Hotels want room service items, parcels and amenities taken to guests' doors at night, when one person minds the desk. They need a self-driving indoor delivery robot with a closed, locked box. Staff load it and choose a room; it drives there, opens only for that guest, and returns to its charging dock. We sell it to hotels through service-robot dealers, who install and look after it.

It runs on carpet, tile and polished stone, among guests and children, so it should look friendly and show which way it is about to move. It must not drive down a stair. A spilled half-litre drink must not reach anything electrical. The box stays locked if power fails, yet staff can still open it with a tool. An emergency stop to ISO 13850 is required.

We have a general workshop for metal, plastics and wood, with assembly and electrical test, and regular suppliers for castings, mouldings, pressings, machined parts, finishes, circuit boards and catalogue parts.

| Need | Target or limit |
|---|---|
| Cargo | 35 kg, 45 litres; a parcel 170 x 190 x 350 mm high, loaded upright |
| Overall size | 650 x 400 x 1,150 mm high |
| Turning | on the spot in a 750 mm passage |
| Empty mass | 55 kg, for two people to lift |
| Speed on the level | at least 0.8 m/s |
| Floors | 4 deg ramps, 8 mm sills |
| Stop from full speed, also without power | 0.6 m |
| Hands and bags | empty, not tipped by 40 N at 1 m height; a 5 kg bag set on top |
| Running time, recharge | 16 h, 8 h |
| Existing dock | sprung contacts, plus 154 mm and minus 126 mm above the floor; 43.2 V, 5 A; robot up to 25 mm off sideways |
| Volume | 200 a year |

**Design reasoning**

**What the corridor asks**

I take 47 kg for the robot, an estimate. With 35 kg of cargo it weighs 82 kg x 9.81 = 804 N. A 4 deg ramp pulls back with 804 x sin 4 = 56 N, and rolling drag of about 2% adds 16 N. The other cases are a sill under one wheel, a sill on a ramp's crest that leaves the robot hanging on its drive wheels, a hand on the head, and a dead battery on a ramp.

**Six wheels, two of them sprung**

Two drive wheels steer by their difference in speed. The simplest layout puts them near the front with one castor behind. With wheels 150 mm ahead of the middle and the castor 210 mm behind, the tipping line passes 71 mm from the centre: 461 N x 0.071 m tips the empty robot at 33 N at 1 m height, below the 40 N asked. Its rear corners also sweep about 880 mm.

So the axle sits 22 mm behind the middle, with a castor near each corner at 210 and 135 mm. The corners then sweep about 650 mm. With the castors swivelled inward by their 22 mm trail, the empty robot resists 461 x 0.113 = 52 N at 1 m height. It first leans 2.4 deg, until the far drive wheel reaches the end of its travel. With the centre of mass an estimated 0.3 m up, that takes off 6 N, so it tips at about 46 N.

Six rigid wheels would lift the drive wheels off the floor at a sill. Each drive wheel therefore trails on its own arm, 100 mm behind its pivot, with 10 mm of travel each way. A 2.5 N/mm spring, compressed 27 mm, acts at 162 mm: 67.5 x 162/100 = 109 N. With the weight of wheel and arm I estimate 140 N at each tyre. The castors share the other 524 N, or 131 N each on average, against a 50 kg rating.

The pivot lies 50 mm above the floor, so pulling adds half its force to the tyre load and braking takes half away.

**Drive and brakes inside the wheels**

Geared motors beside the wheels would reach into the middle, where the 124 mm wide battery stands. Hub motors leave that space free. The ramp needs 72 N x 0.07 m / 2 = 2.5 N m per wheel; the motor gives 4 rated and 10 peak. At 820 deg/s the 140 mm tyre runs at 1.0 m/s.

On such a crest one tyre carries 400 N, 24 mm outside its arm: 9.6 N m in the shaft. Counting only a 12 mm round with the 8 mm cable bore, that is 70 MPa.

Each hub holds a 4 N m spring-applied brake that falls in when power goes. Together they give 8/0.07 = 114 N, which holds the ramp and stops 82 kg from 1 m/s in 0.36 m, plus 0.1 m for delay. Full braking needs a floor friction of 0.51. At 0.35 the tyres skid at 83 N and the stop takes 0.59 m. Ramps are taken at 0.5 m/s.

**A welded frame that locates itself**

The bottom plate is 5 mm S355 because the front castors overhang the front bulkhead. If one front castor takes 262 N on a sill with its wheel swung forward, the plate sees about 55 MPa. Walls and bulkheads are 2 mm steel; in 5 mm their 0.28 m² would add 6.5 kg. Laser cutting and bending suit 200 a year and need no tooling of their own. Tabs in slots set the pieces for welding, and pressed-in nuts give threads in thin sheet.

Arms, axle caps and clevises are milled aluminium, since the pivot bores and shaft seats need accuracy. Two dowels locate each clevis.

**A box that opens upward**

A side door would put its sill at the box floor, where a spill runs out and a guest has to stoop. I open the top instead. The liner is 398 x 316 x 440 mm inside, about 55 litres. The clear opening is about 195 x 218 mm, and 407 mm remains under the lock's strike.

The floor is 3 mm aluminium with upturned rims. Four profile posts carry a flat top frame, and the liner's tabs brace both. Sealant in the tab slots, sealing washers, plugs and a gasket under the battery cover make a tub. Two 0.9 N m friction hinges hold the hatch at any angle. A sprung bolt locks without power, and an M3 rod through a small hole in the rear wall draws it.

**Shells for 200 a year**

The large shells are vacuum-formed 3 mm ABS, which asks for about 1 deg of draft, rounded edges and routed openings. The box wall is one sheet, bent hot. Sawn ABS strips join it to the top and guide its foot into a groove, so the whole shell lifts off.

The column panel, head, face and ears carry bosses, screw wells or seats that stand out from the wall. Forming over one tool cannot give those, so they are injection moulded. The ears make the head friendly. On each side three arrow-shaped lights point ahead. With those alone the robot would reverse against its own arrows, so a fourth points back and lights in their place; a strip of black foam in the diffuser keeps their light apart. Each side is switched by itself, so in a turn on the spot one side points ahead and the other back. Staff choose the room on a 7.5 inch touch screen in the face.

**Seeing floor and people**

A lidar looks out of a slot 123 to 160 mm above the floor. One depth camera looks ahead, and one higher up looks 30 deg downward. Two drop sensors, tilted 16 deg, meet the floor 580 mm ahead of the front castors. The bumper lip is a fixed guard without a switch; the driver cuts out when a wheel is held back, at a force still to be worked out.

**Power, dock and cables**

Sixteen hours at an estimated 55 W take 880 Wh, so I buy a 38.4 V, 25 Ah pack of 960 Wh. Two strips 76 mm long sit at the dock's contact heights. The stop button opens both the drive contactor and the driver's enable line, and the brakes fall in.

Each motor cable leaves through the shaft, bends at 25 mm radius into a bay cut in plate and wall, and follows the arm past its pivot. Two cables climb the column to the head, one on each side.

**Building and servicing**

The frame is welded and coated, then takes castors, arms, battery, electronics, lidar, lip, skirt and deck in that order. Box floor, posts, column, liner and top frame follow; the bonded shell drops over them, then the hatch and head go on. The battery lifts out through the box floor and, turned crosswise, through the hatch. The upper body comes off after six screws that lie under the open hatch, and the deck after eight.

**Check against the brief**

| Target | Verdict |
|---|---|
| Cargo 35 kg, 45 l, parcel | met: 39 kg on a 170 mm width of the battery cover gives 383 x 151/4/255 = 57 MPa, against about 160 for 5052-H32; 55 l, opening 195 x 218 mm |
| Size | met: 547 x 361 x 1,035 mm over buttons and ears |
| Turning | met: about 650 mm |
| Mass | 47 kg estimated; to be weighed |
| Speed | met: 0.85 m/s, as limited below |
| Ramp | met: 2.5 of 4 N m, which leaves room for 7% drag on carpet |
| Sill | missed from rest; with a run-up, to be tested |
| Stop | 0.34 m by calculation, 0.44 m at friction 0.35; to be tested on polished stone |
| Push; bag | about 46 N by estimate, to be tested; bag: hatch 4.5 MPa of about 40, top frame 55 MPa of about 160, but the frame under a bag over one hinge has to be worked out |
| Running time | 17.5 h from a new pack at the estimated draw; to be tested. Once it has lost 8% the pack falls short, so it must be sized for the end of its life |
| Recharge | met with the robot off: 5 h at 5 A, plus taper; drawing 55 W meanwhile, 25/(5 - 1.4) = 7 h, plus a taper to be tested |
| Dock | met: 126 and 154 mm, 32 mm each way at the strips' full height |
| Spill, stairs, opening only for the guest | spill missed at the lock, which needs a drip guard; the rest to be tested; how the robot knows its guest has to be worked out first |
| Shows where it will move | met ahead, in reverse and in turns on the spot: each side light has three arrows pointing ahead and one pointing back, lit in place of the others when its side moves back |
| ISO 13850 | met in colour: the standard asks for red on yellow, which orange on a black and white surround would miss, so the stop button has a red cap on a yellow collar 48 mm across; performance level, at least c, to be worked out and function to be tested |
| Locked without power, opened by tool | met: a spring shoots the bolt, an M3 rod draws it 10 mm |
| Volume | not shown: the moulds for column panel, head, face and ears have to be priced for 200 a year |

Weak spots:
- The 60 mm castors need a run-up. From rest, an 8 mm sill asks 243 N, and the tyres give about 187 N at friction 0.5. After a stop there the robot therefore backs off slowly and drives at the sill: the lift takes 262 x 0.008 = 2.1 J, and at 0.5 m/s it carries 10 J. Climbing from rest stays open: it takes castors of about 90 mm, under a higher plate.
- On a very slippery floor the stop from 1.0 m/s is as long as the drop sensors' view, so the downward camera would have to see the stair first. The driver therefore holds the robot to 0.85 m/s: 82 x 0.85²/(2 x 83) = 0.36 m, plus 0.085 m for delay, makes 0.44 m of the 0.58 m seen.
- Nothing looks backward, so the robot turns on the spot and reverses only slowly, over floor it has just scanned. A child can still step in behind, so safe reversing among children is missed: distance sensors across the rear must stop it, and how they let it into the dock has to be worked out.
- A braked robot cannot be pushed until a switch at the rear releases it.
- The hatch's seal is open-cell foam, with none on the hinge side. A drink on the hatch can follow the bolt into the lock, which needs a drip guard.

Open points, not in the model that follows:
- Holding up its release: rear sensors, the lock's drip guard, larger castors, and a battery sized for the end of its life.

design.py (build123d, millimetres) builds the pieces and their assembly, and ends with product, the parts list, where each made piece names the folder of its shop programs. Its other words: bodies: what moves as one, the first standing still; joins: how the copies of a body hold; joints: a tree, each at 0 in the pose drawn; after: joints that move first; holds_by: the pair that keeps a setting, or hand, or load; stops: copies that meet at the end of a range; rolls: how it runs on the floor; springs: their two ends; cables: drawn only; order: each copy with the way it comes from, and how far; show: about six seconds of the product at work; along: threaded on before the wire is fixed; in_place: wound, tied or threaded where it sits; carries: the load of its use; yearly: how many are made in a year; spec: the ratings, loads, sizes and flows of such a product; drives: what moves each axis; tools: tool points with their payload. Part 1 of 4:

FILE: design.py
"""Hotel delivery robot with a closed box. It drives toward -x; its left side is -y."""

import functools
import math

from build123d import *


# ---------------------------------------------------------------- outside
END, SIDE = 270, 180  # half of the footprint
CORNER, BOW = 30, 1300  # radii in plan: corners, bowed ends
WALL = 3  # all shells
INSIDE_R = WALL / 2  # between the head's moulded walls
EDGE = 6  # outer radius on formed edges
DRAFT = 1  # formed sides
FOOT_Z, LIP_TOP, SLOT_TOP, SKIRT_TOP = 80, 123, 160, 306
BAND_Z, BAND_TOP, PLINTH_TOP, WALL_TOP, BOX_TOP = 308, 348, 376, 789, 812
SEAM, FOOT_SEAM, BOND = 0.5, 1, 0.1  # between shells: open, under the box's wall, and cemented
SKIRT_LEAN, LIP_LEAN = 5.6, 17  # of their fronts
LIP_INSET, LIP_GAP = 2.5, 0.5  # the lip is a forming of its own
DENT_Y, DENT_Z, DENT_R, DENT_DEPTH = 82, 100, 60, 1.3  # two shallow dents in the lip
SLOT_APEX, SLOT_END = (-188, 43), (-69, 177)  # back wall of the lidar slot
NOTCH_W, NOTCH_TOP, NOTCH_BACK = 78, 200, -202
LIGHT_Z, LIGHT_H, LIGHT_POINT, LIGHT_PLAY = 137, 18, 5, 0.3
LIGHT_R = 2  # corners of the arrows
LIGHT_BARS = [(-44, -18), (-14, 12), (16, 183), (223, 197)]  # from point to notch: two short arrows and a long one ahead, and one back
LIGHT_DIVIDER = (190, 2)  # x and thickness of the strip between the arrows ahead and the one back
POWER_BUTTON, BUTTON_HOLE = (-136, 327), 19.5  # x, z; for a 19 mm button
BOX_FRONT, BEVEL = 245, 24
COLUMN_GAP = 90  # half of the opening in the box's front
HATCH_X, HATCH_HALF, HATCH_T, HATCH_R, HATCH_GAP = (0, 232), 145, 8, 2, 2
HANDLE_X, HANDLE_CENTRES, HANDLE_H = 116, 96, 15

# Column and head share one plan; the underside leaves the column as the neck
HEAD_PLAN = [(-270, 0), (-268, 45), (-260, 76), (-245, 94), (-222, 114), (-192, 127), (-155, 131), (-120, 129), (-90, 124), (-64, 113), (-50, 90), (-44, 45), (-43, 0)]
HEAD_RIM = [(-280, 873), (-243, 901), (-220, 919), (-189, 942), (-152, 969), (-119, 991), (-94, 1002), (-64, 1008), (-35, 1009)]
HEAD_BELLY = [(-208, 812), (-205, 836), (-194, 855), (-168, 871), (-130, 884), (-90, 897), (-52, 914), (-22, 936), (0, 966), (12, 1040)]
BELLY_SAG = 38  # across the column's width
RIM_Z, RIM_SLOPE, HEAD_DRAFT = 882, 34, 0.6  # the rim's mean plane at the front
FACE_SLOPE, FACE_KNEE, FACE_TOP = 39, 52, [(-104, 1007), (-35, 1013)]
SCREEN_AT, SCREEN_W, SCREEN_H = (-189, 952), 160, 100
EAR_X, EAR_Y, EAR_Z, EAR_SIZE, EAR_LEAN, EAR_WALL = -88, 70, 999, (35, 27, 36), 12, 2
SCOOP_TOP, SCOOP_BACK, SCOOP_KNEE, SCOOP_SLOPE = 566, -249, 560, 25
STOP_Z, STOP_D, STOP_HOLE = 839, 48, 22.5  # a 22 mm button of IEC 60947-5-1

# ---------------------------------------------------------------- running gear
AXLE_X, TRACK, WHEEL_D, WHEEL_W = 22, 260, 140, 42
AXLE_Z = WHEEL_D / 2
SHAFT_D, SHAFT_FLATS, CLAMP_GAP = 15, 12, 0.6  # hub motor's shaft
ARM_Y, ARM_W, ARM_L, ARM_RISE, ARM_BOSS = 91, 30, 100, 20, 11
ARM_NOSE, ARM_TOP, TAIL_UNDER, TAIL_L, SPRING_ARM = 14, 38, 26, 178, 162  # from the pivot
PIVOT_X, PIVOT_Z = AXLE_X - ARM_L, AXLE_Z - ARM_RISE
TRAVEL = 5.7  # 10 mm each way at the wheel
PIN_D, BUSH_D, BUSH_L, BUSH_FLANGE, PIVOT_CHAMFER = 10, 12, 11, 1, 0.4
CAP_L, CAP_T, CAP_PITCH = 46, 19, (31, 16)  # its four screws are tightened crosswise to 6 N m
CABLE_BEND, CABLE_DIVE = 25, 55  # the motor's cable at the shaft's end: radius, and slope forward and down
ROD_SLOT = (22, 10)  # clears the rod to 7.5 deg, with the buffers squeezed
CLEVIS_X, CLEVIS_W, CLEVIS_GAP, CLEVIS_UNDER, CLEVIS_THROAT = (-34, 20), 58, 32.4, 11, 16
CLEVIS_SCREWS, CLEVIS_TAP, CLEVIS_DRILL = [(-24, -22.5), (-24, 22.5)], 17, 21
CLEVIS_DOWELS, DOWEL, DOWEL_HOLE = [(-26, 0), (12, 0)], (6, 12), 6.1  # set the wheel's toe within 0.15 deg
SPRING_X, SPRING_Z = PIVOT_X + SPRING_ARM, PIVOT_Z + ARM_TOP
SPRING_D, SPRING_WIRE, SPRING_COILS, SPRING_FITTED, SPRING_FREE = 24, 2.5, 16, 80, 107  # 2.5 N/mm: with the wheel's own weight, 140 N at the tyre
BUFFER_D, BUFFER_T, GUIDE_FLANGE, GUIDE_BORE, GUIDE_CHAMFER = 18, 8, (27, 4), 8.5, 0.5
SWING = (SPRING_ARM + BUFFER_D / 2) * math.tan(math.radians(TRAVEL))
BUMP_Z = round(PIVOT_Z + ARM_TOP / math.cos(math.radians(TRAVEL)) + SWING, 1)
DROOP_Z = round(PIVOT_Z + TAIL_UNDER / math.cos(math.radians(TRAVEL)) - SWING, 1)
GUIDE_L = SPRING_Z + SPRING_FITTED - BUMP_Z - BUFFER_T
ROD_D, ROD_Z, ROD_L, ROD_THREADS = 8, 38, 170, (14, 44)
SHELF_Z, SHELF = 194, (44, 36, 28)  # spring bracket: underside; length, reach, depth
CASTOR_X, CASTOR_Y, CASTOR_D, CASTOR_TRAIL, CASTOR_HOLES, CASTOR_PLATE = 210, 135, 60, 22, 45, (60, 2.5)

# ---------------------------------------------------------------- frame
BOTTOM_T, PLATE_T, SHEET_T, DECK_T = 5, 3, 2, 2.5  # the bottom plate overhangs the frame's walls to the front castors
PLATE_Z, PLATE_INSET = FOOT_Z - BOTTOM_T, 10
WELL_X, WELL_Y = (-55, 106), (73, 154)  # wheel cut-outs
BAY_X, BAY_W, BAY_Y, BAY_H, BAY_R = AXLE_X - 4, 24, 48, 10, 8  # through plate, side wall and battery tray: the motor's cable rises into it with its wheel
ARCH_T, ARCH_H, ARCH_PLAY, ARCH_NOTCH = 1, 78, 0.3, 30
TAB, TAB_PLAY, TAB_Z = 20, 0.2, (40, 210)  # the frame's pieces are plugged together for welding
DECK_TOP = BAND_TOP - WALL
FRAME_H = DECK_TOP - DECK_T - FOOT_Z
FLANGE = 26
FRONT_X, FRONT_HALF, REAR_X, REAR_HALF, SIDE_Y = -86, 96, 200, 148, 68
SIDE_L, SIDE_X = REAR_X - FRONT_X, (REAR_X + FRONT_X) / 2
SIDE_NUT, FRONT_NUT, REAR_NUT, NUT_IN = 85, 80, 80, 16  # deck nuts: along each flange, and from its wall
DECK_X, DECK_HALF, DECK_FLANGE = (-254, 246), 158, 30
APRON_X, APRON_HALF, APRON_DEEP = (-110, 222), 175, 50  # the deck's side flanges, behind the skirt's top edge
REAR_FACE, REAR_W, REAR_Z = 256, 132, (96, 296)  # bracket for contacts and service panel
BATTERY, BATTERY_X, PAD_T = (250, 124, 195), 66, 3
BATTERY_GRIP = (124, 18, 42)  # carrying handle: length, width, height
BATTERY_WAY, COVER, COVER_HOLES = (264, 132), (300, 168), (283, 151)  # through deck and box floor, and the cover over it
GASKET_T, GASKET_SQUEEZED, WAY_R, COVER_R = 3, 2, 6, 8  # closed-cell EPDM foam
FUSE, FUSE_AT = (36, 30, 14), (112, 46)  # in-line holders on the battery
STRAP_W, STRAP_T, STRAP_X = 25, 1.5, (-20, 150)
BOARD, BOARD_Z, STANDOFF_L, SMALL_STANDOFF = (156, 100), 266, 10, 8
BOARD_SCREWS = [(x, s * 44) for x in (-72, 0, 72) for s in (-1, 1)]
TRAY, COMPUTER, COMPUTER_AT, COMPUTER_HOLES = (250, 112), (104, 150, 42), (73, -10), (64, 138)
COMPUTER_SOCKETS, SOCKET_PITCH = 6, 18  # toward the rear, with 70 mm for their plugs
CONVERTER, CONVERTER_X, CONVERTER_HOLES = (74, 60, 32), -88, 64
DRIVER, DRIVER_Z, DRIVER_HOLES = (97, 150, 31), 205, (60, 140)
CONTACTOR, DIODE, SWITCHGEAR_HOLES = (107, 230), (107, 150), 52  # y, z on the rear bulkhead
FAN_X, FAN, FAN_HOLES, FILTER_T = -131, (60, 15), 50, 3  # 60 mm fan
GROMMET_AT, GROMMET_HOLE, LEAD_HOLE_Z = (-125, 50), 28, 314  # the motors' and the battery's plugs pass
LIDAR_X, LIDAR_Z, LIDAR_W, LIDAR_HEAD, LIDAR_TOP, LIDAR_HOLES = -227, 94, 50, 42, 178, 36
LIDAR_FEET = 46
DROP_X, DROP, DROP_HOLES, DROP_TAP, DROP_LEAD, DROP_TILT = -222, (18, 32, 10), 22, 7, 12, 16  # under the slot's roof, over the castors' tracks and above the lidar's plane
CAMERA, CAMERA_HOLES = (60, 17, 11), 40
LOW_CAMERA_X, HIGH_CAMERA_AT, HIGH_CAMERA_TILT = -236, (-243, 560), 30
CONTACT_Z, CONTACT_BLOCK, CONTACT_STRIP, CONTACT_PITCH, CONTACT_HOLES = 140, (112, 60, 13), (76, 12, 2), 28, 98
CONTACT_STUDS = 50
CONTACT_STUD_L, NUT_M4 = 25, 3.2  # a plain nut holds the strip; the lead's ring terminal is clamped between it and a lock nut, metal to metal
PANEL_Z, PANEL, PANEL_HOLES, PANEL_WAY = 235, (116, 94), (96, 80), (104, 66)
MAIN_SWITCH, BRAKE_SWITCH, SOCKET = (-34, 15, 22), (4, 15, 19), (38, 15, 16)  # y, z and thread on the service panel
BOARD_FUSE, USB, COMPUTER_FUSE = (-34, -18, 12), (4, -18, 19), (38, -18, 12)
LIP_POSTS = [(x, s * y) for x, y in ((-196, 38), (-160, 136)) for s in (-1, 1)]
SKIRT_FRONT_SCREWS = [(-164, s * 54) for s in (-1, 1)]
NUT_BAR, NUT_BAR_AT, NUT_BAR_TAPS = (206, 12), (65, 163), [(x, 0) for x in (-95, 0, 95)]  # on the skirt's foot, screwed from below
SKIRT_SIDE_SCREWS = [(NUT_BAR_AT[0] + x, s * NUT_BAR_AT[1]) for x, _ in NUT_BAR_TAPS for s in (-1, 1)]
SKIRT_SCREWS = SKIRT_FRONT_SCREWS + SKIRT_SIDE_SCREWS
SKIRT_OPENING = [(-172, 33), (-140, 68), (-140, 83), (-75, 156), (170, 156), (179, 166), (242, 166), (242, 80), (258, 72)]
DIFFUSER_X, DIFFUSER_W, DIFFUSER_T, DIFFUSER_POCKET = (-51, 229), 36, 9, (16, 7)
DIFFUSER_SCREWS = [(x, z) for x in (-30, 208) for z in (-13, 13)]

# ---------------------------------------------------------------- box, spine and head inside
FLOOR_Z, FLOOR_T, FLOOR_X, FLOOR_RIM = BAND_TOP + WALL, 3, (-228, 250), 45
BOX_SCREWS = [(x, s * 103) for x in (22, 102, 182) for s in (-1, 1)]  # a straight driver reaches each through the open hatch
FLOOR_TOP, RIM_X = FLOOR_Z + FLOOR_T, (-205, 222)
RIM_INSET, RIM_FRONT, RIM_REAR = 9.5, (96, 138), 45  # rims and plinth make a groove 6.5 wide for the wall's tongues
TONGUE_T, TONGUE_TIP, TONGUE_Z = 4, 1, (364, 384, 404)  # tip, top of the bevel, top: 3 mm of lead-in, 1.3 of play to the plinth and 2.4 to the rims
CLEAT_W, CLEAT_Z, SIDE_CLEAT, END_CLEAT, CLEAT_Y = 10.4, 773, 400, 40, (45, 120)  # lap wall and top; the tongues are as long, and lie under them
SLEEVE_D, SLEEVE_HOLE = 12, 12.6
RING_X, RING_HALF = (-182, 230), 92  # opening in the band
TOP_FRAME_INSET = 16  # 2.5 clear of the cleats
POST, POSTS = 20, [(x, s * 152) for x in (-218, 236) for s in (-1, 1)]
HATCH_FRAME_T, LEDGE_T, LEDGE_W, LEDGE_FROM, LEDGE_SINK = 12, 3.5, 16, 70, 9
RIM_ENDS = (222, 128)  # x, y: the rim round the ledge stops short of its rear corners
TOP_FRAME_Z = BOX_TOP - WALL - HATCH_FRAME_T - FLOOR_T
POST_L = TOP_FRAME_Z - FLOOR_Z - FLOOR_T
LEDGE_SCREWS = [(x, s * 138) for x in (85, 205) for s in (-1, 1)]
SEAL_T, SEAL_W, SEAL_R = 5, 6, 2.5  # soft open-cell foam, squeezed 30% by 12 N
LINER_X, LINER_HALF, LINER_T, LINER_R = (-180, 222), 160, 2, 25
LINER_TAB, LINER_TAB_Y, LINER_SLOT = (30, 2.5), 110, (32, 3)  # width and height; their slots in floor and top frame leave 0.5 on each face and 1 at each end
LINER_TABS = [(x - s * LINER_T / 2, k * LINER_TAB_Y) for s, x in zip((-1, 1), LINER_X) for k in (-1, 1)]
# The axis lies inside the hatch's front edge, so the gap there stays under 5 mm at every angle and takes no finger
HINGE_X, HINGE_SUNK, HINGE_Y, HINGE_W, HINGE_L, HINGE_D, HINGE_LEAF, HATCH_OPEN = 7.5, 7, 127, 32, 38, 7, 1.5, 100
HINGE_Z, HINGE_POCKET, OPENING_R, OPENING_CHAMFER = BOX_TOP - HINGE_SUNK, 5, 3, 2  # the pocket reaches so far behind the axis, and into the hatch
HINGE_FIXED, HINGE_MOVING = [(31, -9), (31, 9)], [(15, -9), (15, 9)]
LOCK_X, LOCK_Z, LOCK, LOCK_HOLES = 238, 781, (30, 28, 22), (18, 42)  # behind the liner, flat against the top frame
BOLT, BOLT_TIP, BOLT_BEVEL, BOLT_THROW, BOLT_PLAY, RELEASE_HOLE = 10, 209, 8, 10, 0.5, 4
STRIKE_X, STRIKE, STRIKE_SCREW, STRIKE_HOLES = 214, (22, 40, 35), 11, 26  # its back; foot, width, leg
SILL_X, BUMPER_D, BUMPER_Y = 206, 10, 60  # rear edge of the top frame's opening, on which the hatch shuts
SPINE_X, SPINE_W, SPINE_DEEP, SPINE_TOP = -223, 70, 20, 850
SPINE_FOOT, SPINE_SCREWS = ((-248, -188), 58), [(x, s * 47) for x in (-235, -200) for s in (-1, 1)]
LUG_W, LUG_END, LUG_SCREW = 24, -183, (-194, 0)  # ties the spine to the box's top frame
CABLE_HOLE_X, CABLE_HOLE = -201, 35
PANEL_BOSSES = [(y, z) for z in (385, 480) for y in (-18, 18)]
NECK_SCREWS, KEY_HOLE = [(y, 835) for y in (-21, 21)], 10
NECK_CABLE, LUG_SLOT = (-243, 52, 16), [(-236, 24, SCOOP_TOP - 2), (-214, 13, 800)]
BRACKET_Z, BRACKET_KNEE, BRACKET_SLOPE, BRACKET_L, BRACKET_HALF = 888, -160, 30, 100, 68
BRACKET_BOSSES = [(x, s * y) for x, y in ((-205, 58), (-175, 30)) for s in (-1, 1)]
APP_BOARD, APP_HOLES = (80, 120), (68, 108)
SPEAKER, SPEAKER_Y = (40, 28, 10), 30
GRILLE_D, GRILLE_Z, GRILLE = 3, (882, 902), [(-112 + 7 * i, s * SPEAKER_Y + 7 * j) for s in (-1, 1) for i in (-1, 0, 1) for j in (-1, 0, 1)]
FACE_BOSSES = [(x, s * y, z) for x, y, z in ((-188, 106, 925), (-132, 110, 958)) for s in (-1, 1)]
EAR_BOARD, EAR_SCREWS, BOARD_T = (54, 22), 44, 1.6

# Standard parts
CLEAR = {3: 3.4, 4: 4.5, 5: 5.5, 6: 6.6, 8: 9}  # ISO 273, medium
CLINCH = {3: (4.2, 6.3, 1.5), 4: (5.4, 7.9, 2), 6: (8.7, 11, 4)}  # shank, body, height
STANDOFF = {3: 4.2, 4: 7.1}
TAPPING_HOLE = 2.4  # for a 2.9 mm tapping screw
INSERT = {3: 5, 4: 6}  # length; its hole is d + 1

UP, DOWN, AHEAD, BACK, LEFT, RIGHT = (0, 0, 1), (0, 0, -1), (-1, 0, 0), (1, 0, 0), (0, -1, 0), (0, 1, 0)
ON_FLOOR = (Align.CENTER, Align.CENTER, Align.MIN)
HANGING = (Align.CENTER, Align.CENTER, Align.MAX)
SIDES = (-1, 1)


# ================================================================ helpers
def tan(angle):
    return math.tan(math.radians(angle))


def cos(angle):
    return math.cos(math.radians(angle))


def sin(angle):
    return math.sin(math.radians(angle))


def grid(length, width, x=0, y=0):
    return [(x + a * length / 2, y + b * width / 2) for a in SIDES for b in SIDES]


def both_sides(half):
    """A closed outline from its half at +y."""
    return half + [(x, -y) for x, y in reversed(half) if y]


def facing(point, way):
    """A place whose z axis points that way."""
    return Plane(origin=point, z_dir=way).location


def polygon(points, radius=0):
    face = Face(Wire.make_polygon(points))
    face = face.fillet_2d(radius, face.vertices()) if radius else face
    return face if face.normal_at().Z > 0 else -face


def span(xs, ys, radius=0):
    return polygon([(xs[0], ys[0]), (xs[1], ys[0]), (xs[1], ys[1]), (xs[0], ys[1])], radius)


def centred(size, radius):
    return span((-size[0] / 2, size[0] / 2), (-size[1] / 2, size[1] / 2), radius)


def bent(path, t, radius=None):
    """Section of a bent sheet: path is one face's corners, the metal lies to its left; radius is inside, t if left out."""
    radius, points = radius or t, [Vector(p) for p in path]
    ways = [(b - a).normalized() for a, b in zip(points, points[1:])]
    lefts = [Vector(-w.Y, w.X) for w in ways]
    mitres = [lefts[0], *((a + b) / (1 + a.dot(b)) for a, b in zip(lefts, lefts[1:])), lefts[-1]]
    others = [p + m * t for p, m in zip(points, mitres)]
    face = polygon(points + others[::-1])
    for k in range(1, len(points) - 1):
        turns_left = ways[k - 1].cross(ways[k]).Z > 0
        for corner, outer in ((points[k], turns_left), (others[k], not turns_left)):
            face = face.fillet_2d(radius + t * outer, [face.vertices().sort_by_distance(corner)[0]])
    return face if face.normal_at().Z > 0 else -face


def cut_holes(plane, points, d, depth=None):
    """Holes in the part being built: through all, or depth to each side of the plane."""
    with Locations(*[plane * Pos(*p) for p in points]):
        Cylinder(d / 2, 2 * (depth or 1000), mode=Mode.SUBTRACT)


def outline(z, inset=0, front=END, flat_front=False):
    """The body's plan at height z: straight sides, bowed ends, round corners."""
    half, r = SIDE - inset, CORNER - inset

    def end(reach, way, flat):
        run = math.sqrt((BOW - r) ** 2 - (half - r) ** 2)
        centre = Vector(way * (reach - inset - (r if flat else BOW - run)), half - r, z)
        out = Vector(way, 0) if flat else Vector(way * run, half - r).normalized()
        right = [centre + v.normalized() * r for v in (out, out + Vector(0, 1), Vector(0, 1))]
        left = [Vector(p.X, -p.Y, z) for p in right]
        across = Edge.make_line(left[0], right[0]) if flat else Edge.make_three_point_arc(left[0], (way * (reach - inset), 0, z), right[0])
        return [Edge.make_three_point_arc(*left[::-1]), across, Edge.make_three_point_arc(*right)], left[2], right[2]

    nose, nose_left, nose_right = end(front, -1, flat_front)
    tail, tail_left, tail_right = end(END, 1, False)
    return Wire([*nose, Edge.make_line(nose_right, tail_right), *tail[::-1], Edge.make_line(tail_left, nose_left)])


def ruled(*wires):
    return Solid.make_loft(list(wires), ruled=True)


def with_flats(solid):
    """The same solid, its flat faces true planes."""
    return Solid(Shell([Face(face.outer_wire()) if face.is_planar else face for face in solid.faces()])).fix()


def creases(solid):
    """Edges where two faces meet at an angle."""
    sides = {}
    for face in solid.faces():
        for edge in face.edges():
            sides.setdefault(edge, []).append(face)
    return [e for e, f in sides.items() if len(f) == 2 and e.length > 0.01 and f[0].normal_at(e @ 0.5).dot(f[1].normal_at(e @ 0.5)) < cos(5)]


# ================================================================ formed shells
# Each body is the outside at wall = 0 and the forming tool at wall = WALL.
def slot_plan(back=0, rear=200):
    """What lies ahead of the lidar slot's back wall, moved back by so much."""
    (x0, y0), (x1, y1) = SLOT_APEX, SLOT_END
    slope = (x1 - x0) / (y1 - y0)
    shift = back * math.hypot(1, slope)
    return both_sides([(-END - 40, rear), (x0 + shift + (rear - y0) * slope, rear), (x0 + back, y0 + (back - shift) / slope)])


def side_y(z):
    return SIDE - (SKIRT_TOP - z) * tan(DRAFT)


@functools.cache
def skirt_body(wall=0):
    def ring(z):
        return outline(z, SIDE - side_y(z) + wall, END - (SKIRT_TOP - z) * tan(SKIRT_LEAN))

    def slot_ring(z):
        face = polygon(slot_plan(wall + (LIP_TOP - z) * tan(DRAFT)))
        return face.fillet_2d(12 + wall, face.vertices().filter_by_position(Axis.Y, -60, 60)).outer_wire().moved(Pos(0, 0, z))

    with BuildPart() as slot:
        add(ruled(slot_ring(FOOT_Z - 20), slot_ring(SLOT_TOP + wall)))
        fillet(slot.edges().group_by(Axis.Z)[-1], WALL + wall)
    with BuildPart() as notch:
        with BuildSketch(Plane.XY.offset(NOTCH_TOP + wall)):
            add(span((-END - 30, NOTCH_BACK + wall), (-NOTCH_W / 2 - wall, NOTCH_W / 2 + wall), 10 + wall))
        extrude(amount=-60, taper=-2 * DRAFT)
        fillet(notch.edges().group_by(Axis.Z)[-1], WALL + wall)
    with BuildPart() as body:
        top = SKIRT_TOP + 10 * bool(wall)
        add(with_flats(ruled(ring(FOOT_Z + wall), ring(top))))
        add([slot.part, notch.part], mode=Mode.SUBTRACT)
        fillet([e for e in creases(body.part) if (e @ 0.5).Z < top - 1], EDGE - wall)
    return body.part


def arrow(point, notch, radius=0, play=0):
    """It points back if its point lies behind its notch."""
    way = math.copysign(1, notch - point)
    slope, half = way * 2 * LIGHT_POINT / LIGHT_H, LIGHT_H / 2 + play
    point, notch = point - way * play * math.hypot(1, slope), notch + way * play * math.hypot(1, slope)
    return polygon(both_sides([(point, 0), (point + slope * half, half), (notch + slope * half, half), (notch, 0)]), radius)


def light_bars(play=0):
    """The side light's openings: x along the robot, y from the light's middle."""
    return [arrow(*ends, LIGHT_R, play) for ends in LIGHT_BARS]


def rear_windows():
    """Openings for the contacts and the service panel, as y and z"""
    return [span((-w / 2 - 1.5, w / 2 + 1.5), (z - h / 2 - 1.5, z + h / 2 + 1.5), 6) for (w, h, *_), z in ((CONTACT_BLOCK, CONTACT_Z), (PANEL, PANEL_Z))]


LOW_CAMERA_SCREWS = [(LOW_CAMERA_X, s * CAMERA_HOLES / 2) for s in SIDES]
LOW_CAMERA_CABLE, LIDAR_CABLE = (LOW_CAMERA_X + 18, 0, 20), (0, 104, 20)  # a USB and an RJ45 plug pass
DROPS = [(DROP_X, s * CASTOR_Y) for s in SIDES]
DROP_SCREWS = [(x, y + s * DROP_HOLES / 2) for x, y in DROPS for s in SIDES]


def skirt_opening():
    return polygon(both_sides(SKIRT_OPENING), 6)


def make_skirt():
    with BuildPart() as skirt:
        add(skirt_body())
        add(skirt_body(WALL), mode=Mode.SUBTRACT)
        with BuildSketch(Plane.XY.offset(FOOT_Z)):
            add(skirt_opening())
        extrude(amount=WALL + 1, both=True, mode=Mode.SUBTRACT)
        cut_holes(Plane.XY.offset(FOOT_Z), SKIRT_SCREWS, CLEAR[5], WALL + 1)
        for s in SIDES:
            with BuildSketch(Plane.XZ.offset(s * SIDE)):
                with Locations((0, LIGHT_Z)):
                    add(light_bars(LIGHT_PLAY))
            extrude(amount=-s * 3 * WALL, mode=Mode.SUBTRACT)
        with BuildSketch(Plane.YZ.offset(REAR_FACE)):
            add(rear_windows())
        extrude(amount=END - REAR_FACE + 1, mode=Mode.SUBTRACT)
        cut_holes(Plane.XY.offset(NOTCH_TOP), LOW_CAMERA_SCREWS, CLEAR[3], WALL + 1)
        cut_holes(Plane.XY.offset(NOTCH_TOP), [LOW_CAMERA_CABLE[:2]], LOW_CAMERA_CABLE[2], WALL + 1)
        cut_holes(Plane.XY.offset(SLOT_TOP), DROP_SCREWS, CLEAR[3], WALL + 1)
        cut_holes(Plane.XY.offset(SLOT_TOP), DROPS, DROP_LEAD, WALL + 1)
        cut_holes(Plane.YZ.offset(SLOT_APEX[0]), [LIDAR_CABLE[:2]], LIDAR_CABLE[2], 2 * WALL)
    return skirt.part


@functools.cache
def lip_body(wall=0):
    def ring(z):
        return outline(z, LIP_INSET + (z - FOOT_Z) * tan(DRAFT) + wall, END - (z - FOOT_Z) * tan(LIP_LEAN))

    with BuildPart() as body:
        add(ruled(ring(FOOT_Z - 10 * bool(wall)), ring(LIP_TOP - wall)))
        fillet(body.edges().group_by(Axis.Z)[-1], EDGE - 1 - wall)
        rise = DENT_Z - FOOT_Z
        reach, stand = BOW - LIP_INSET - rise * tan(DRAFT), DENT_R - DENT_DEPTH
        for s in SIDES:
            turn = -s * math.degrees(math.asin(DENT_Y / reach))
            with Locations(Pos(BOW - END + rise * tan(LIP_LEAN), 0, DENT_Z) * Rot(0, 0, turn) * Pos(-reach - stand * cos(LIP_LEAN + DRAFT), 0, stand * sin(LIP_LEAN + DRAFT))):
                Cylinder(DENT_R + wall, 2 * DENT_Y - 20, rotation=(90, 0, 0), mode=Mode.SUBTRACT)
    return body.part


def lidar_opening():
    """Open to the rear, so that the lip slides off forward past the lidar"""
    return span((LIDAR_X - LIDAR_W / 2 - 1, SLOT_APEX[0] + 5), (-LIDAR_W / 2 - 1, LIDAR_W / 2 + 1), 3)


def lip_plan():
    """The lip ends along the slot's back wall, and square to its sides."""
    face = polygon(slot_plan(-LIP_GAP)).split(Plane.YZ.offset(SLOT_END[0] - 2 * WALL), Keep.BOTTOM)
    return face.fillet_2d(12, face.vertices().filter_by_position(Axis.Y, -60, 60))


def make_lip():
    with BuildPart() as lip:
        add(lip_body())
        add(lip_body(WALL), mode=Mode.SUBTRACT)
        extrude(lip_plan(), amount=SLOT_TOP, mode=Mode.INTERSECT)
        with BuildSketch(Plane.XY.offset(LIP_TOP + 1)):
            add(lidar_opening())
        extrude(amount=-16, mode=Mode.SUBTRACT)
        cut_holes(Plane.XY, LIP_POSTS, CLEAR[5])
    return lip.part


@functools.cache
def band_body(wall=0):
    with BuildPart() as body:
        add(ruled(*[outline(z, (z - BAND_Z) * tan(DRAFT) + wall) for z in (BAND_Z - 10 * bool(wall), BAND_TOP - wall)]))
        fillet(body.edges().group_by(Axis.Z)[-1], EDGE - 2 - wall)
    return body.part


def band_opening():
    """With a bay for the spine's nuts and cables"""
    front, half = SPINE_FOOT[0][0] - 3, SPINE_FOOT[1] + 3
    return polygon(both_sides([(front, half), (RING_X[0], half), (RING_X[0], RING_HALF), (RING_X[1], RING_HALF)]), 6)


def make_band():
    with BuildPart() as band:
        add(band_body())
        add(band_body(WALL), mode=Mode.SUBTRACT)
        extrude(band_opening(), amount=BAND_TOP + 1, mode=Mode.SUBTRACT)
        cut_holes(Plane.XY, BOX_SCREWS, SLEEVE_HOLE)
        cut_holes(Plane.XZ.offset(SIDE), [POWER_BUTTON], BUTTON_HOLE, 2 * WALL)
    return band.part


@functools.cache
def plinth_body(wall=0):
    with BuildPart() as body:
        add(ruled(*[outline(z, (PLINTH_TOP - z) * tan(DRAFT) + wall, BOX_FRONT, True) for z in (BAND_TOP + wall, PLINTH_TOP + 10 * bool(wall))]))
        fillet(body.edges().group_by(Axis.Z)[0], EDGE - 2 - wall)
    return body.part


def plinth_opening():
    return span((-END, RING_X[1]), (-COLUMN_GAP, COLUMN_GAP), 6)


def make_plinth():
    with BuildPart() as plinth:
        add(plinth_body())
        add(plinth_body(WALL), mode=Mode.SUBTRACT)
        extrude(plinth_opening(), amount=PLINTH_TOP + 1, mode=Mode.SUBTRACT)
        cut_holes(Plane.XY, BOX_SCREWS + POSTS, SLEEVE_HOLE)
    return plinth.part


def hoop(inset, t, height):
    """One sheet, bent hot round the box and open behind the column."""
    with BuildPart() as sheet:
        with BuildSketch():
            add(Face(outline(0, inset, BOX_FRONT, True)))
            add(Face(outline(0, inset + t, BOX_FRONT, True)), mode=Mode.SUBTRACT)
            with Locations((-BOX_FRONT, 0)):
                Rectangle(4 * WALL, 2 * COLUMN_GAP, mode=Mode.SUBTRACT)
        extrude(amount=height, dir=UP)
    return sheet.part


WALL_Z = PLINTH_TOP + FOOT_SEAM
WALL_H = WALL_TOP - WALL_Z - BOND


def make_box_wall():
    with BuildPart() as wall:
        add(hoop(0, WALL, WALL_H))
        cut_holes(Plane.YZ.offset(END), [(0, LOCK_Z - WALL_Z)], RELEASE_HOLE, 2 * WALL)  # for the service rod that draws the lock's bolt
    return wall.part


def tongue_corners():
    """Inward from the wall's outside, and height; its bevel leads it into the plinth."""
    (tip, knee, top), outer = TONGUE_Z, WALL + BOND
    inner = outer + TONGUE_T
    return [(inner - TONGUE_TIP, tip), (inner, tip), (inner, top), (outer, top), (outer, knee)]


def cleat_corners():
    """Inward from the wall's outside, and height; its slope lies against the top's bevel."""
    slope, outer = BEVEL / (BOX_TOP - WALL_TOP), WALL + BOND
    inner, under = outer + CLEAT_W, outer * math.hypot(1, slope)
    return [(outer, CLEAT_Z), (inner, CLEAT_Z), *((inset, round(WALL_TOP + (inset - under) / slope, 1)) for inset in (inner, outer))]


def sawn_strip(corners, length):
    with BuildPart() as strip:
        with BuildSketch(Plane.YZ):
            add(polygon(corners))
        extrude(amount=length / 2, both=True)
    return strip.part


def make_side_tongue():
    return sawn_strip(tongue_corners(), SIDE_CLEAT)


def make_end_tongue():
    return sawn_strip(tongue_corners(), END_CLEAT)


def make_side_cleat():
    return sawn_strip(cleat_corners(), SIDE_CLEAT)


def make_end_cleat():
    return sawn_strip(cleat_corners(), END_CLEAT)


@functools.cache
def box_top_body(wall=0):
    slope = BEVEL / (BOX_TOP - WALL_TOP)
    with BuildPart() as body:
        add(ruled(*[outline(z, (z - WALL_TOP) * slope + wall * math.hypot(1, slope), BOX_FRONT, True) for z in (WALL_TOP - 10 * bool(wall), BOX_TOP - wall)]))
        fillet(body.edges().group_by(Axis.Z)[-1], EDGE - wall)
    return body.part


def hatch_plan(play=0, radius=None):
    return span((HATCH_X[0] - play, HATCH_X[1] + play), (-HATCH_HALF - play, HATCH_HALF + play), radius or (OPENING_R if play else HATCH_R))


def neck_opening(half=COLUMN_GAP + 20):
    back, sag = HEAD_BELLY[0][0] + 1, BELLY_SAG * (half / COLUMN_GAP) ** 2
    ends = [(back - sag, -half), (back - sag, half)]
    return Face(Wire([Edge.make_bezier(ends[0], (back + sag, 0), ends[1]), Edge.make_line(ends[1], ends[0])]))


def make_box_top():
    with BuildPart() as top:
        add(box_top_body())
        add(box_top_body(WALL), mode=Mode.SUBTRACT)
        extrude(hatch_plan(HATCH_GAP), amount=BOX_TOP + 1, dir=UP, mode=Mode.SUBTRACT)
        chamfer(top.edges(Select.LAST).filter_by_position(Axis.Z, BOX_TOP - WALL - BOND, BOX_TOP - WALL + BOND), OPENING_CHAMFER)  # the hatch's edge swings under it
        extrude(neck_opening(), amount=BOX_TOP + 1, dir=UP, mode=Mode.SUBTRACT)
    return top.part


# ================================================================ moulded shells
def head_ring(z, inset, slope=RIM_SLOPE):
    """The head's plan, set in, on a plane that rises from height z at the front."""
    count, joints = 48, (-8, 8, 19, 29, 40)
    half = Edge.make_spline([Vector(p) for p in HEAD_PLAN], [RIGHT, LEFT])
    right = [(half @ (2 * k / count), half % (2 * k / count)) for k in range(count // 2 + 1)]
    plan = right + [(Vector(p.X, -p.Y), Vector(-way.X, way.Y)) for p, way in right[-2:0:-1]]

    def tilted(v, lift=0):
        return Vector(v.X, v.Y, lift + v.X * tan(slope))

    points = [tilted(p + way.cross(Vector(UP)) * inset, z + END * tan(slope)) for p, way in plan]
    ways = [tilted(way) * 2 * half.length / count for _, way in plan]
    return Wire([Edge.make_spline([points[k] for k in range(a, b + 1)], [ways[a], ways[b]], parameters=list(range(b - a + 1)), scale=False) for a, b in zip(joints, joints[1:])])


def head_inset(z):
    return (RIM_Z - z) * tan(HEAD_DRAFT)


def below(edges):
    """All that lies under a curve in side view."""
    a, b = edges[0] @ 0, edges[-1] @ 1
    corners = [b, b + Vector(60, 0, 0), Vector(b.X + 60, b.Y, 0), Vector(a.X - 60, a.Y, 0), a - Vector(60, 0, 0), a]
    return Solid.extrude(Face(Wire([*edges, *(Edge.make_line(p, q) for p, q in zip(corners, corners[1:]))])), (0, 2 * END, 0))


@functools.cache
def under_rim():
    return below([Edge.make_spline([(x, -END, z) for x, z in HEAD_RIM])])


@functools.cache
def head_body(wall=0):
    """Upper column, neck and head, taller than the rim; with a wall, the room inside."""
    low, high = SCOOP_TOP - 60, RIM_Z + 30 + wall
    start = Vector(HEAD_BELLY[0][0] - (HEAD_BELLY[0][1] - low) * tan(HEAD_DRAFT), 0, low)
    points = [Vector(x, 0, z) for x, z in HEAD_BELLY]
    steps = [0]
    for a, b in zip(points, points[1:]):
        steps.append(steps[-1] + (b - a).length)
    rise = (points[0] - start).normalized()
    curve = Edge.make_spline(points, [rise, UP], parameters=steps)

    def section(y):
        lean = 2 * BELLY_SAG * y / COLUMN_GAP**2

        def moved(p, way):
            inward = Vector(-way.Z, 0, way.X) * wall * math.hypot(1, lean * way.Z)
            return p + inward + Vector(-BELLY_SAG * (y / COLUMN_GAP) ** 2, y, 0)

        line = [moved(p, curve.tangent_at(p)) for p in points]
        foot = line[0] + start - points[0]
        corners = [line[-1], Vector(100, y, line[-1].Z), Vector(100, y, foot.Z), foot, line[0]]
        return Wire([Edge.make_spline(line, [rise, UP], parameters=steps), *(Edge.make_line(a, b) for a, b in zip(corners, corners[1:]))])

    with BuildPart() as body:
        add(ruled(*[head_ring(z, head_inset(z) + wall) for z in (low, high)]))
        add(Solid.make_loft([section(y) for y in (-140, 0, 140)]), mode=Mode.SUBTRACT)
        split(bisect_by=Plane.XY.offset(SCOOP_TOP + wall))
        if not wall:
            fillet([e for e in creases(body.part) if SCOOP_TOP + 1 < (e @ 0.5).Z < HEAD_RIM[-1][1] - 20], WALL)
        elif wall == WALL:  # round the floor and up both sides of the neck
            fillet([e for e in creases(body.part) if (e @ 0.5).Z < high - 10 + ((e @ 0.5).X + END) * tan(RIM_SLOPE)], INSIDE_R)
    return body.part


def tapered(x, y, z, d, height, draft=0.6):
    """A boss or core pin of diameter d at height z that widens over its height (downward if negative)."""
    return Solid.make_cone(d / 2, d / 2 + abs(height) * tan(draft), abs(height), Plane((x, y, z), z_dir=UP if height > 0 else DOWN))


def insert_core(at, way, d, depth):
    """A stepped core pin: the seat of a heat-set insert for an M d screw, then a drafted hole down to depth."""
    plane, seat = Plane(at, z_dir=way), INSERT[d] + 1
    return Solid.make_cylinder((d + 1) / 2, seat + 1, plane.offset(-1)).fuse(Solid.make_cone(d / 2 + 0.3, d / 2 + 0.3 - depth * tan(0.7), depth, plane))


@functools.cache
def head_bosses():
    """Bosses for the bracket, and wells for the face's screws"""
    with BuildPart() as bosses:
        add([tapered(x, y, BRACKET_Z, 9.5, -70) for x, y in BRACKET_BOSSES])
        add([tapered(x, y, z, 11.5, -90) for x, y, z in FACE_BOSSES])
        add(head_body(WALL / 2), mode=Mode.INTERSECT)
    return bosses.part


def head_pins():
    """Cored holes for the bracket's inserts"""
    return [insert_core((x, y, BRACKET_Z), DOWN, 4, depth) for (x, y), depth in zip(BRACKET_BOSSES, (23, 23, 14, 14))]


def head_openings():
    """Screw wells, the ways for spine and cables in the floor, and a slot up the back for the spine's lug"""
    wells = [tapered(x, y, z - 2.5, 7.5, -100).fuse(Solid.make_cylinder(2, 4, Plane((x, y, z - 3)))) for x, y, z in FACE_BOSSES]
    tips, half, bay = SPINE_X - SPINE_DEEP - SEAM, SPINE_W / 2 + SEAM, CAMERA[0] / 2 + 1.5
    spine = Solid.extrude(polygon(both_sides([(SCOOP_BACK - 5, bay), (tips, bay), (tips, half), (SPINE_X + SEAM, half)]), 1).moved(Pos(0, 0, SCOOP_TOP - 1)), (0, 0, WALL + 1.5))
    slot = with_flats(ruled(*[span((x, HEAD_BELLY[0][0] + 8), (-y, y)).outer_wire().moved(Pos(0, 0, z)) for x, y, z in LUG_SLOT]))
    cables = [Solid.make_cylinder(NECK_CABLE[2] / 2, WALL + 1.5, Plane((NECK_CABLE[0], s * NECK_CABLE[1], SCOOP_TOP - 1))) for s in SIDES]
    return [*wells, spine.fuse(slot), *cables]


def head_drilled():
    grille = [Solid.make_cylinder(GRILLE_D / 2, GRILLE_Z[1] - GRILLE_Z[0], Plane((x, y, GRILLE_Z[0]))) for x, y in GRILLE]
    stop = Solid.make_cylinder(STOP_HOLE / 2, 60, Plane((-END + 2 * WALL, 0, STOP_Z), z_dir=AHEAD))
    return [stop, *grille, *(Solid.make_cylinder(KEY_HOLE / 2, 280, Plane((SPINE_X + 4, y, z), z_dir=BACK)) for y, z in NECK_SCREWS)]


def make_head_shell():
    with BuildPart() as shell:
        add(head_body())
        add(head_body(WALL), mode=Mode.SUBTRACT)
        add(under_rim(), mode=Mode.INTERSECT)
        add(head_bosses())
        add(head_pins() + head_openings() + head_drilled(), mode=Mode.SUBTRACT)
    return shell.part


SCREEN = Plane((SCREEN_AT[0], 0, SCREEN_AT[1]), x_dir=LEFT, z_dir=(-sin(FACE_SLOPE), 0, cos(FACE_SLOPE)))


@functools.cache
def face_body(wall=0):
    """The black face, deeper than the rim; with a wall, the room inside."""
    flat = [SCREEN.from_local_coords((0, s, -wall)) + Vector(0, -END, 0) for s in (-120, FACE_KNEE + 10)]
    crown = [flat[1], *(Vector(x, -END, z - wall) for x, z in FACE_TOP)]
    with BuildPart() as body:
        add(ruled(*[head_ring(z, (z - RIM_Z) * tan(HEAD_DRAFT) + wall) for z in (RIM_Z - 45 - wall, RIM_Z + 45)]))
        add(below([Edge.make_line(*flat), Edge.make_spline(crown, [SCREEN.y_dir, BACK])]), mode=Mode.INTERSECT)
        if not wall:
            fillet([e for e in creases(body.part) if (e @ 0.5).Z > RIM_Z - 30 + ((e @ 0.5).X + END) * tan(RIM_SLOPE)], WALL + 1)
    return body.part


def ear_seat(y, z, play):
    with BuildPart() as seat:
        for height in (0, 25):
            with BuildSketch(Plane((EAR_X, y, z + height))):
                Ellipse(EAR_SIZE[0] + play + height * tan(1), EAR_SIZE[1] + play + height * tan(1))
        loft()
    return seat.part


@functools.cache
def face_bosses():
    """Screw bosses and the cups in which the ears sit"""
    with BuildPart() as bosses:
        add([tapered(x, y, z, 7.5, 60) for x, y, z in FACE_BOSSES])
        add([ear_seat(s * EAR_Y, EAR_Z - 2.5, 2.3) for s in SIDES])
        add(face_body(WALL / 2), mode=Mode.INTERSECT)
    return bosses.part


def face_pins():
    """Cored holes for the inserts"""
    return [insert_core((x, y, z), UP, 3, round(SCREEN_AT[1] + (x - SCREEN_AT[0]) * tan(FACE_SLOPE) - z - 6)) for x, y, z in FACE_BOSSES]


def face_openings():
    """The ears' seats, with holes for two screws and a plug."""
    holes = [(-EAR_SCREWS / 2, CLEAR[3]), (0, 12), (EAR_SCREWS / 2, CLEAR[3])]
    return [ear_seat(s * EAR_Y, EAR_Z, 0.3).fuse(*(Solid.make_cylinder(d / 2, 4, Plane((EAR_X + x, s * EAR_Y, EAR_Z - 3))) for x, d in holes)) for s in SIDES]


def screen_window():
    return Solid.make_box(SCREEN_W + 0.6, SCREEN_H + 0.6, WALL, Plane(SCREEN.from_local_coords((-SCREEN_W / 2 - 0.3, -SCREEN_H / 2 - 0.3, -WALL)), SCREEN.x_dir, SCREEN.z_dir))


def make_face():
    with BuildPart() as face:
        add(face_body())
        add([face_body(WALL), under_rim()], mode=Mode.SUBTRACT)
        add(face_bosses())
        add(face_pins() + face_openings() + [screen_window()], mode=Mode.SUBTRACT)
    return face.part


@functools.cache
def ear_body(wall=0):
    """A dome that leans back, a little deeper than its foot."""
    cut = 0.4
    a, b, h = (size - wall for size in EAR_SIZE)
    across, up = math.sqrt(1 - cut**2), h / (1 - cut)
    dome = Solid.make_sphere(1, Plane.YZ.rotated((90, 0, 0))).moved(Pos(0, 0, -cut))
    dome = dome.transform_geometry(Matrix([[a / across, 0, up * tan(EAR_LEAN), 0], [0, b / across, 0, 0], [0, 0, up, 0], [0, 0, 0, 1]]))
    return dome.split(Plane.XY.offset(-1 - wall / 2))


def ear_bosses():
    """Two posts that hold the ear's board down"""
    return [tapered(s * EAR_SCREWS / 2, 0, BOARD_T, 5.8, EAR_SIZE[2], 0.6) & ear_body(EAR_WALL / 2) for s in SIDES]


def ear_pins():
    return [tapered(s * EAR_SCREWS / 2, 0, top, TAPPING_HOLE - 0.4, -top - 1) for s, top in zip(SIDES, (18, 24))]


def make_ear():
    with BuildPart() as ear:
        add(ear_body())
        add(ear_body(EAR_WALL), mode=Mode.SUBTRACT)
        split(bisect_by=Plane.XY.offset(SEAM))
        add(ear_bosses())
        add(ear_pins(), mode=Mode.SUBTRACT)
    return ear.part


PANEL_BACK = -BOX_FRONT - 0.5


@functools.cache
def column_body(wall=0):
    """The lower column with the camera scoop; with a wall, the room behind it."""
    low, high = BAND_TOP + SEAM - bool(wall), SCOOP_TOP - SEAM + bool(wall)
    back, knee = SCOOP_BACK + wall, SCOOP_KNEE - wall * tan(SCOOP_SLOPE / 2)
    with BuildPart() as body:
        add(Solid.extrude(Face(head_ring(low, head_inset(SCOOP_TOP) + wall, 0)), (0, 0, high - low)))
        split(bisect_by=Plane.YZ.offset(PANEL_BACK + 2 + wall), keep=Keep.BOTTOM)
        with BuildSketch(Plane.XZ):
            add(polygon([(back - 60 * tan(SCOOP_SLOPE), knee - 60), (back, knee), (back, high + 5), (back - 60 * tan(SCOOP_SLOPE), high + 5)]))
        extrude(amount=SIDE, both=True, mode=Mode.SUBTRACT)
    return body.part


def column_bosses():
    """Four bosses that reach back to the spine"""
    length = SPINE_X - DECK_T + END - head_inset(SCOOP_TOP) - WALL + 1
    return [Solid.make_cone(4.2, 4.2 + length * tan(0.6), length, Plane((SPINE_X - DECK_T, y, z), z_dir=AHEAD)) for y, z in PANEL_BOSSES]


def column_pins():
    return [insert_core((SPINE_X - DECK_T, y, z), AHEAD, 4, 37) for y, z in PANEL_BOSSES]


def column_window():
    """The camera looks out under the scoop's brow"""
    return Solid.extrude(Plane.YZ.offset(-END) * span((-CAMERA[0] / 2 - 2, CAMERA[0] / 2 + 2), (SCOOP_KNEE - 14, SCOOP_TOP + 5), 2), (END + PANEL_BACK, 0, 0))


def make_column_panel():
    with BuildPart() as panel:
        add(column_body())
        add([column_body(WALL), column_window()], mode=Mode.SUBTRACT)
        split(bisect_by=Plane.YZ.offset(PANEL_BACK), keep=Keep.BOTTOM)
        add(column_bosses())
        add(column_pins(), mode=Mode.SUBTRACT)
    return panel.part


# ================================================================ frame
CASTORS = grid(2 * CASTOR_X, 2 * CASTOR_Y)
CASTOR_SCREWS = [p for x, y in CASTORS for p in grid(CASTOR_HOLES, CASTOR_HOLES, x, y)]
CLEVIS_BOLTS, PLATE_DOWELS = ([(PIVOT_X + x, s * ARM_Y + y) for s in SIDES for x, y in points] for points in (CLEVIS_SCREWS, CLEVIS_DOWELS))
FAN_SCREWS = grid(FAN_HOLES, FAN_HOLES, FAN_X)
LIDAR_FOOT_SCREWS = [(LIDAR_X, s * LIDAR_FEET) for s in SIDES]
PLATE_TAPS = {4: SKIRT_FRONT_SCREWS + LIP_POSTS + FAN_SCREWS + LIDAR_FOOT_SCREWS}

DECK_SCREWS = [
    *[(SIDE_X + k * SIDE_NUT, s * (SIDE_Y + NUT_IN)) for s in SIDES for k in SIDES],
    *[(FRONT_X - NUT_IN, s * FRONT_NUT) for s in SIDES],
    *[(REAR_X + NUT_IN, s * REAR_NUT) for s in SIDES],
]
SWITCHGEAR_SCREWS = [(y, z + k * SWITCHGEAR_HOLES / 2) for y, z in (CONTACTOR, DIODE) for k in SIDES]
CONTACT_SCREWS = [(s * CONTACT_HOLES / 2, CONTACT_Z) for s in SIDES]
PANEL_SCREWS = grid(*PANEL_HOLES, 0, PANEL_Z)


def wheel_well(s):
    """The cut-out on side s, with the bay for the motor's cable."""
    (front, rear), (inner, outer), (a, b) = WELL_X, WELL_Y, (BAY_X + k * BAY_W / 2 for k in SIDES)
    corners = [(front, inner), (a, inner), (a, BAY_Y), (b, BAY_Y), (b, inner), (rear, inner), (rear, outer), (front, outer)]
    return polygon([(x, s * y) for x, y in corners], BAY_R)


def make_bottom_plate():
    with BuildPart() as plate:
        with BuildSketch():
            add(Face(outline(0, PLATE_INSET)))
            add([wheel_well(s) for s in SIDES], mode=Mode.SUBTRACT)
            # Each bulkhead's tab bears on the outer flank of its slot
            with Locations([(SIDE_X + s * (SIDE_L + 2 * SHEET_T + TAB_PLAY - BOTTOM_T) / 2, 0) for s in SIDES]):
                Rectangle(BOTTOM_T, TAB + TAB_PLAY, mode=Mode.SUBTRACT)
            with Locations([(x, s * (BATTERY[1] + BOTTOM_T) / 2) for x in STRAP_X for s in SIDES]):
                SlotOverall(STRAP_W + 6, BOTTOM_T, mode=Mode.SUBTRACT)
            with Locations((FAN_X, 0)):
                for radius, count in ((12, 6), (23, 12)):
                    with PolarLocations(radius, count):
                        Circle(4, mode=Mode.SUBTRACT)
        extrude(amount=BOTTOM_T, dir=UP)
        cut_holes(Plane.XY, CASTOR_SCREWS, CLINCH[6][0])
        cut_holes(Plane.XY, CLEVIS_BOLTS, CLEAR[6])
        cut_holes(Plane.XY, PLATE_DOWELS, DOWEL_HOLE)
        cut_holes(Plane.XY, SKIRT_SIDE_SCREWS, CLEAR[5])
        cut_holes(Plane.XY, [(GROMMET_AT[0], s * GROMMET_AT[1]) for s in SIDES], GROMMET_HOLE)
        for d, points in PLATE_TAPS.items():
            cut_holes(Plane.XY, points, d)
    return plate.part


def flanged_wall(length, nuts):
    """An upright wall along x; its top flange points to +y and carries two of the deck's nuts."""
    with BuildPart() as wall:
        with BuildSketch(Plane.YZ):
            add(bent([(FLANGE, FRAME_H), (0, FRAME_H), (0, 0)], SHEET_T))
        extrude(amount=length / 2, both=True)
        cut_holes(Plane.XY, [(s * nuts, NUT_IN) for s in SIDES], CLINCH[6][0])
    return wall.part


def make_side_wall():
    with BuildPart() as wall:
        add(flanged_wall(SIDE_L, SIDE_NUT))
        with BuildSketch(Plane.XZ):
            with Locations([(0, z) for z in TAB_Z]):
                Rectangle(SIDE_L + 2 * SHEET_T, TAB)
        extrude(amount=-SHEET_T)
        with BuildSketch(Plane.XZ):
            with Locations((0, BOARD_Z - FOOT_Z)):
                RectangleRounded(100, 60, 12)
            with Locations([(s * (SPRING_X - SIDE_X), SHELF_Z + PLATE_T / 2 - FOOT_Z) for s in SIDES]):
                Rectangle(TAB + TAB_PLAY, PLATE_T + TAB_PLAY)
            with Locations([(s * (BAY_X - SIDE_X), 0) for s in SIDES]):  # twice, so that one wall serves both sides
                RectangleRounded(BAY_W, 2 * BAY_H, BAY_R)
        extrude(amount=-SHEET_T, mode=Mode.SUBTRACT)
        cut_holes(Plane.XZ, [(x, y + BOARD_Z - FOOT_Z) for x, y in BOARD_SCREWS], STANDOFF[4], SHEET_T)
    return wall.part


def bulkhead(half, nuts):
    """A wall with a tab for the bottom plate, and slots for the side walls."""
    with BuildPart() as wall:
        add(flanged_wall(2 * half, nuts))
        Box(TAB, SHEET_T, BOTTOM_T - 1, align=(Align.CENTER, Align.MIN, Align.MAX))
        with Locations([(s * (SIDE_Y + SHEET_T / 2), 0, z) for s in SIDES for z in TAB_Z]):
            Box(SHEET_T + TAB_PLAY, 2 * SHEET_T, TAB + TAB_PLAY, mode=Mode.SUBTRACT)
    return wall.part


def make_front_bulkhead():
    with BuildPart() as wall:
        add(bulkhead(FRONT_HALF, FRONT_NUT))
        cut_holes(Plane.XZ, grid(*DRIVER_HOLES, 0, DRIVER_Z - FOOT_Z), CLINCH[4][0], SHEET_T)
    return wall.part


def make_rear_bulkhead():
    with BuildPart() as wall:
        add(bulkhead(REAR_HALF, REAR_NUT))
        with BuildSketch(Plane.XZ):
            with Locations((0, 115)):
                RectangleRounded(90, 130, 12)
        extrude(amount=-SHEET_T, mode=Mode.SUBTRACT)
        cut_holes(Plane.XZ, [(-y, z - FOOT_Z) for y, z in SWITCHGEAR_SCREWS], CLINCH[4][0], SHEET_T)
        cut_holes(Plane.XZ, [(0, LEAD_HOLE_Z - FOOT_Z)], GROMMET_HOLE, SHEET_T)
    return wall.part


def make_rear_bracket():
    """Carries the charging contacts and the service panel; its face is at x = 0."""
    deep, half = REAR_FACE - REAR_X - SHEET_T, REAR_W / 2
    with BuildPart() as bracket:
        with BuildSketch(Plane.XY.offset(REAR_Z[0])):
            add(bent([(-deep, -half), (0, -half), (0, half), (-deep, half)], SHEET_T))
        extrude(amount=REAR_Z[1] - REAR_Z[0])
        with BuildSketch(Plane.YZ):
            with Locations((0, CONTACT_Z)):
                RectangleRounded(76, 48, 6)
            with Locations((0, PANEL_Z)):
                RectangleRounded(*PANEL_WAY, 6)
        extrude(amount=-SHEET_T, mode=Mode.SUBTRACT)
        cut_holes(Plane.YZ, CONTACT_SCREWS, CLINCH[4][0], SHEET_T)
        cut_holes(Plane.YZ, PANEL_SCREWS, CLINCH[3][0], SHEET_T)
    return bracket.part


def make_spring_bracket():
    length, reach, deep = SHELF
    with BuildPart() as bracket:
        with BuildSketch(Plane.XZ):
            add(bent([(length / 2, -deep), (length / 2, PLATE_T), (-length / 2, PLATE_T), (-length / 2, -deep)], PLATE_T))
        extrude(amount=-reach)
        Box(TAB, SHEET_T, PLATE_T, align=(Align.CENTER, Align.MAX, Align.MIN))
        cut_holes(Plane.XY, [(0, ARM_Y - SIDE_Y - SHEET_T)], CLEAR[8])
    return bracket.part


def make_right_wheel_arch():
    """A hood from the side wall over wheel and arm, notched for the spring; it stands on z = 0."""
    front, rear = WELL_X[0] - ARCH_PLAY - ARCH_T, WELL_X[1] + ARCH_PLAY + ARCH_T
    wall, cheek, relief = SIDE_Y + SHEET_T, WELL_Y[1] + ARCH_PLAY + ARCH_T, 2.5 * ARCH_T
    with BuildPart() as arch:
        with BuildSketch(Plane.XZ.offset(-wall)):
            add(bent([(rear, 0), (rear, ARCH_H), (front, ARCH_H), (front, 0)], ARCH_T))
        extrude(amount=wall + relief - cheek)
        with BuildSketch(Plane.YZ.offset(front + relief)):
            add(bent([(cheek, 0), (cheek, ARCH_H), (wall, ARCH_H)], ARCH_T))
        extrude(amount=rear - front - 2 * relief)
        with BuildSketch():
            with Locations((SPRING_X, ARM_Y / 2)):
                SlotCenterToCenter(ARM_Y, ARCH_NOTCH, rotation=90)
        extrude(amount=ARCH_H, mode=Mode.SUBTRACT)
    return arch.part


def make_left_wheel_arch():
    with BuildPart() as arch:
        add(make_right_wheel_arch())
        mirror(about=Plane.XZ, mode=Mode.REPLACE)
    return arch.part


def make_nut_bar():
    with BuildPart() as bar:
        extrude(centred(NUT_BAR, 2), amount=PLATE_T)
        cut_holes(Plane.XY, NUT_BAR_TAPS, 4)
    return bar.part


def make_battery_tray():
    half = BATTERY[0] / 2 + 1 + SHEET_T
    with BuildPart() as tray:
        with BuildSketch(Plane.XZ):
            add(bent([(-half, 35), (-half, 0), (half, 0), (half, 35)], SHEET_T))
        extrude(amount=BATTERY[1] / 2 - 1, both=True)
        with BuildSketch():
            with Locations(grid(2 * (BATTERY_X - BAY_X), BATTERY[1])):  # bays for the motors' cables, whichever way round it lies
                RectangleRounded(BAY_W, BATTERY[1] - 2 * BAY_Y, BAY_R)
        extrude(amount=SHEET_T, mode=Mode.SUBTRACT)
    return tray.part


PAD, PAD_R = (BATTERY[0] - 6, BATTERY[1] - 4), 5


def make_battery_pad():
    with BuildPart() as pad:
        with BuildSketch():
            RectangleRounded(*PAD, PAD_R)
        extrude(amount=PAD_T)
    return pad.part


def make_deck():
    """Its top is at z = 0, with four flanges down."""
    (front, rear), half = DECK_X, APRON_HALF
    with BuildPart() as deck:
        with BuildSketch(Plane.XZ):
            add(bent([(rear, -DECK_FLANGE), (rear, 0), (front, 0), (front, -DECK_FLANGE)], DECK_T))
        extrude(amount=DECK_HALF, both=True)
        with BuildSketch(Plane.YZ.offset(APRON_X[0])):
            add(bent([(half, -APRON_DEEP), (half, 0), (-half, 0), (-half, -APRON_DEEP)], DECK_T))
        extrude(amount=APRON_X[1] - APRON_X[0])
        with BuildSketch():
            with Locations((BATTERY_X, 0)):
                RectangleRounded(*BATTERY_WAY, WAY_R)
        extrude(amount=-DECK_T, mode=Mode.SUBTRACT)
        cut_holes(Plane.XY, DECK_SCREWS, CLEAR[6] + 1)
        cut_holes(Plane.XY, BOX_SCREWS, CLINCH[6][0])
        cut_holes(Plane.XY, [(CABLE_HOLE_X, 0)], CABLE_HOLE)
    return deck.part


def make_lidar_bracket():
    high, half, foot = LIDAR_Z - FOOT_Z - SHEET_T, LIDAR_W / 2 + 6, LIDAR_FEET + 9
    with BuildPart() as bracket:
        with BuildSketch(Plane.YZ):
            add(bent([(-foot, 0), (-half, 0), (-half, high), (half, high), (half, 0), (foot, 0)], SHEET_T))
        extrude(amount=LIDAR_W / 2, both=True)
        cut_holes(Plane.XY, grid(LIDAR_HOLES, LIDAR_HOLES), CLEAR[3])
        cut_holes(Plane.XY, [(0, s * LIDAR_FEET) for s in SIDES], CLEAR[5])
    return bracket.part


COMPUTER_SCREWS = grid(*COMPUTER_HOLES, *COMPUTER_AT)
CONVERTER_SCREWS = [(CONVERTER_X + s * CONVERTER_HOLES / 2, 0) for s in SIDES]


def make_electronics_tray():
    with BuildPart() as tray:
        with BuildSketch():
            RectangleRounded(*TRAY, 6)
            with Locations(COMPUTER_AT):
                RectangleRounded(*COMPUTER[:2], 6)
        extrude(amount=SHEET_T)
        cut_holes(Plane.XY, BOARD_SCREWS, CLEAR[4])
        cut_holes(Plane.XY, COMPUTER_SCREWS, STANDOFF[3])
        cut_holes(Plane.XY, CONVERTER_SCREWS, CLINCH[4][0])
    return tray.part
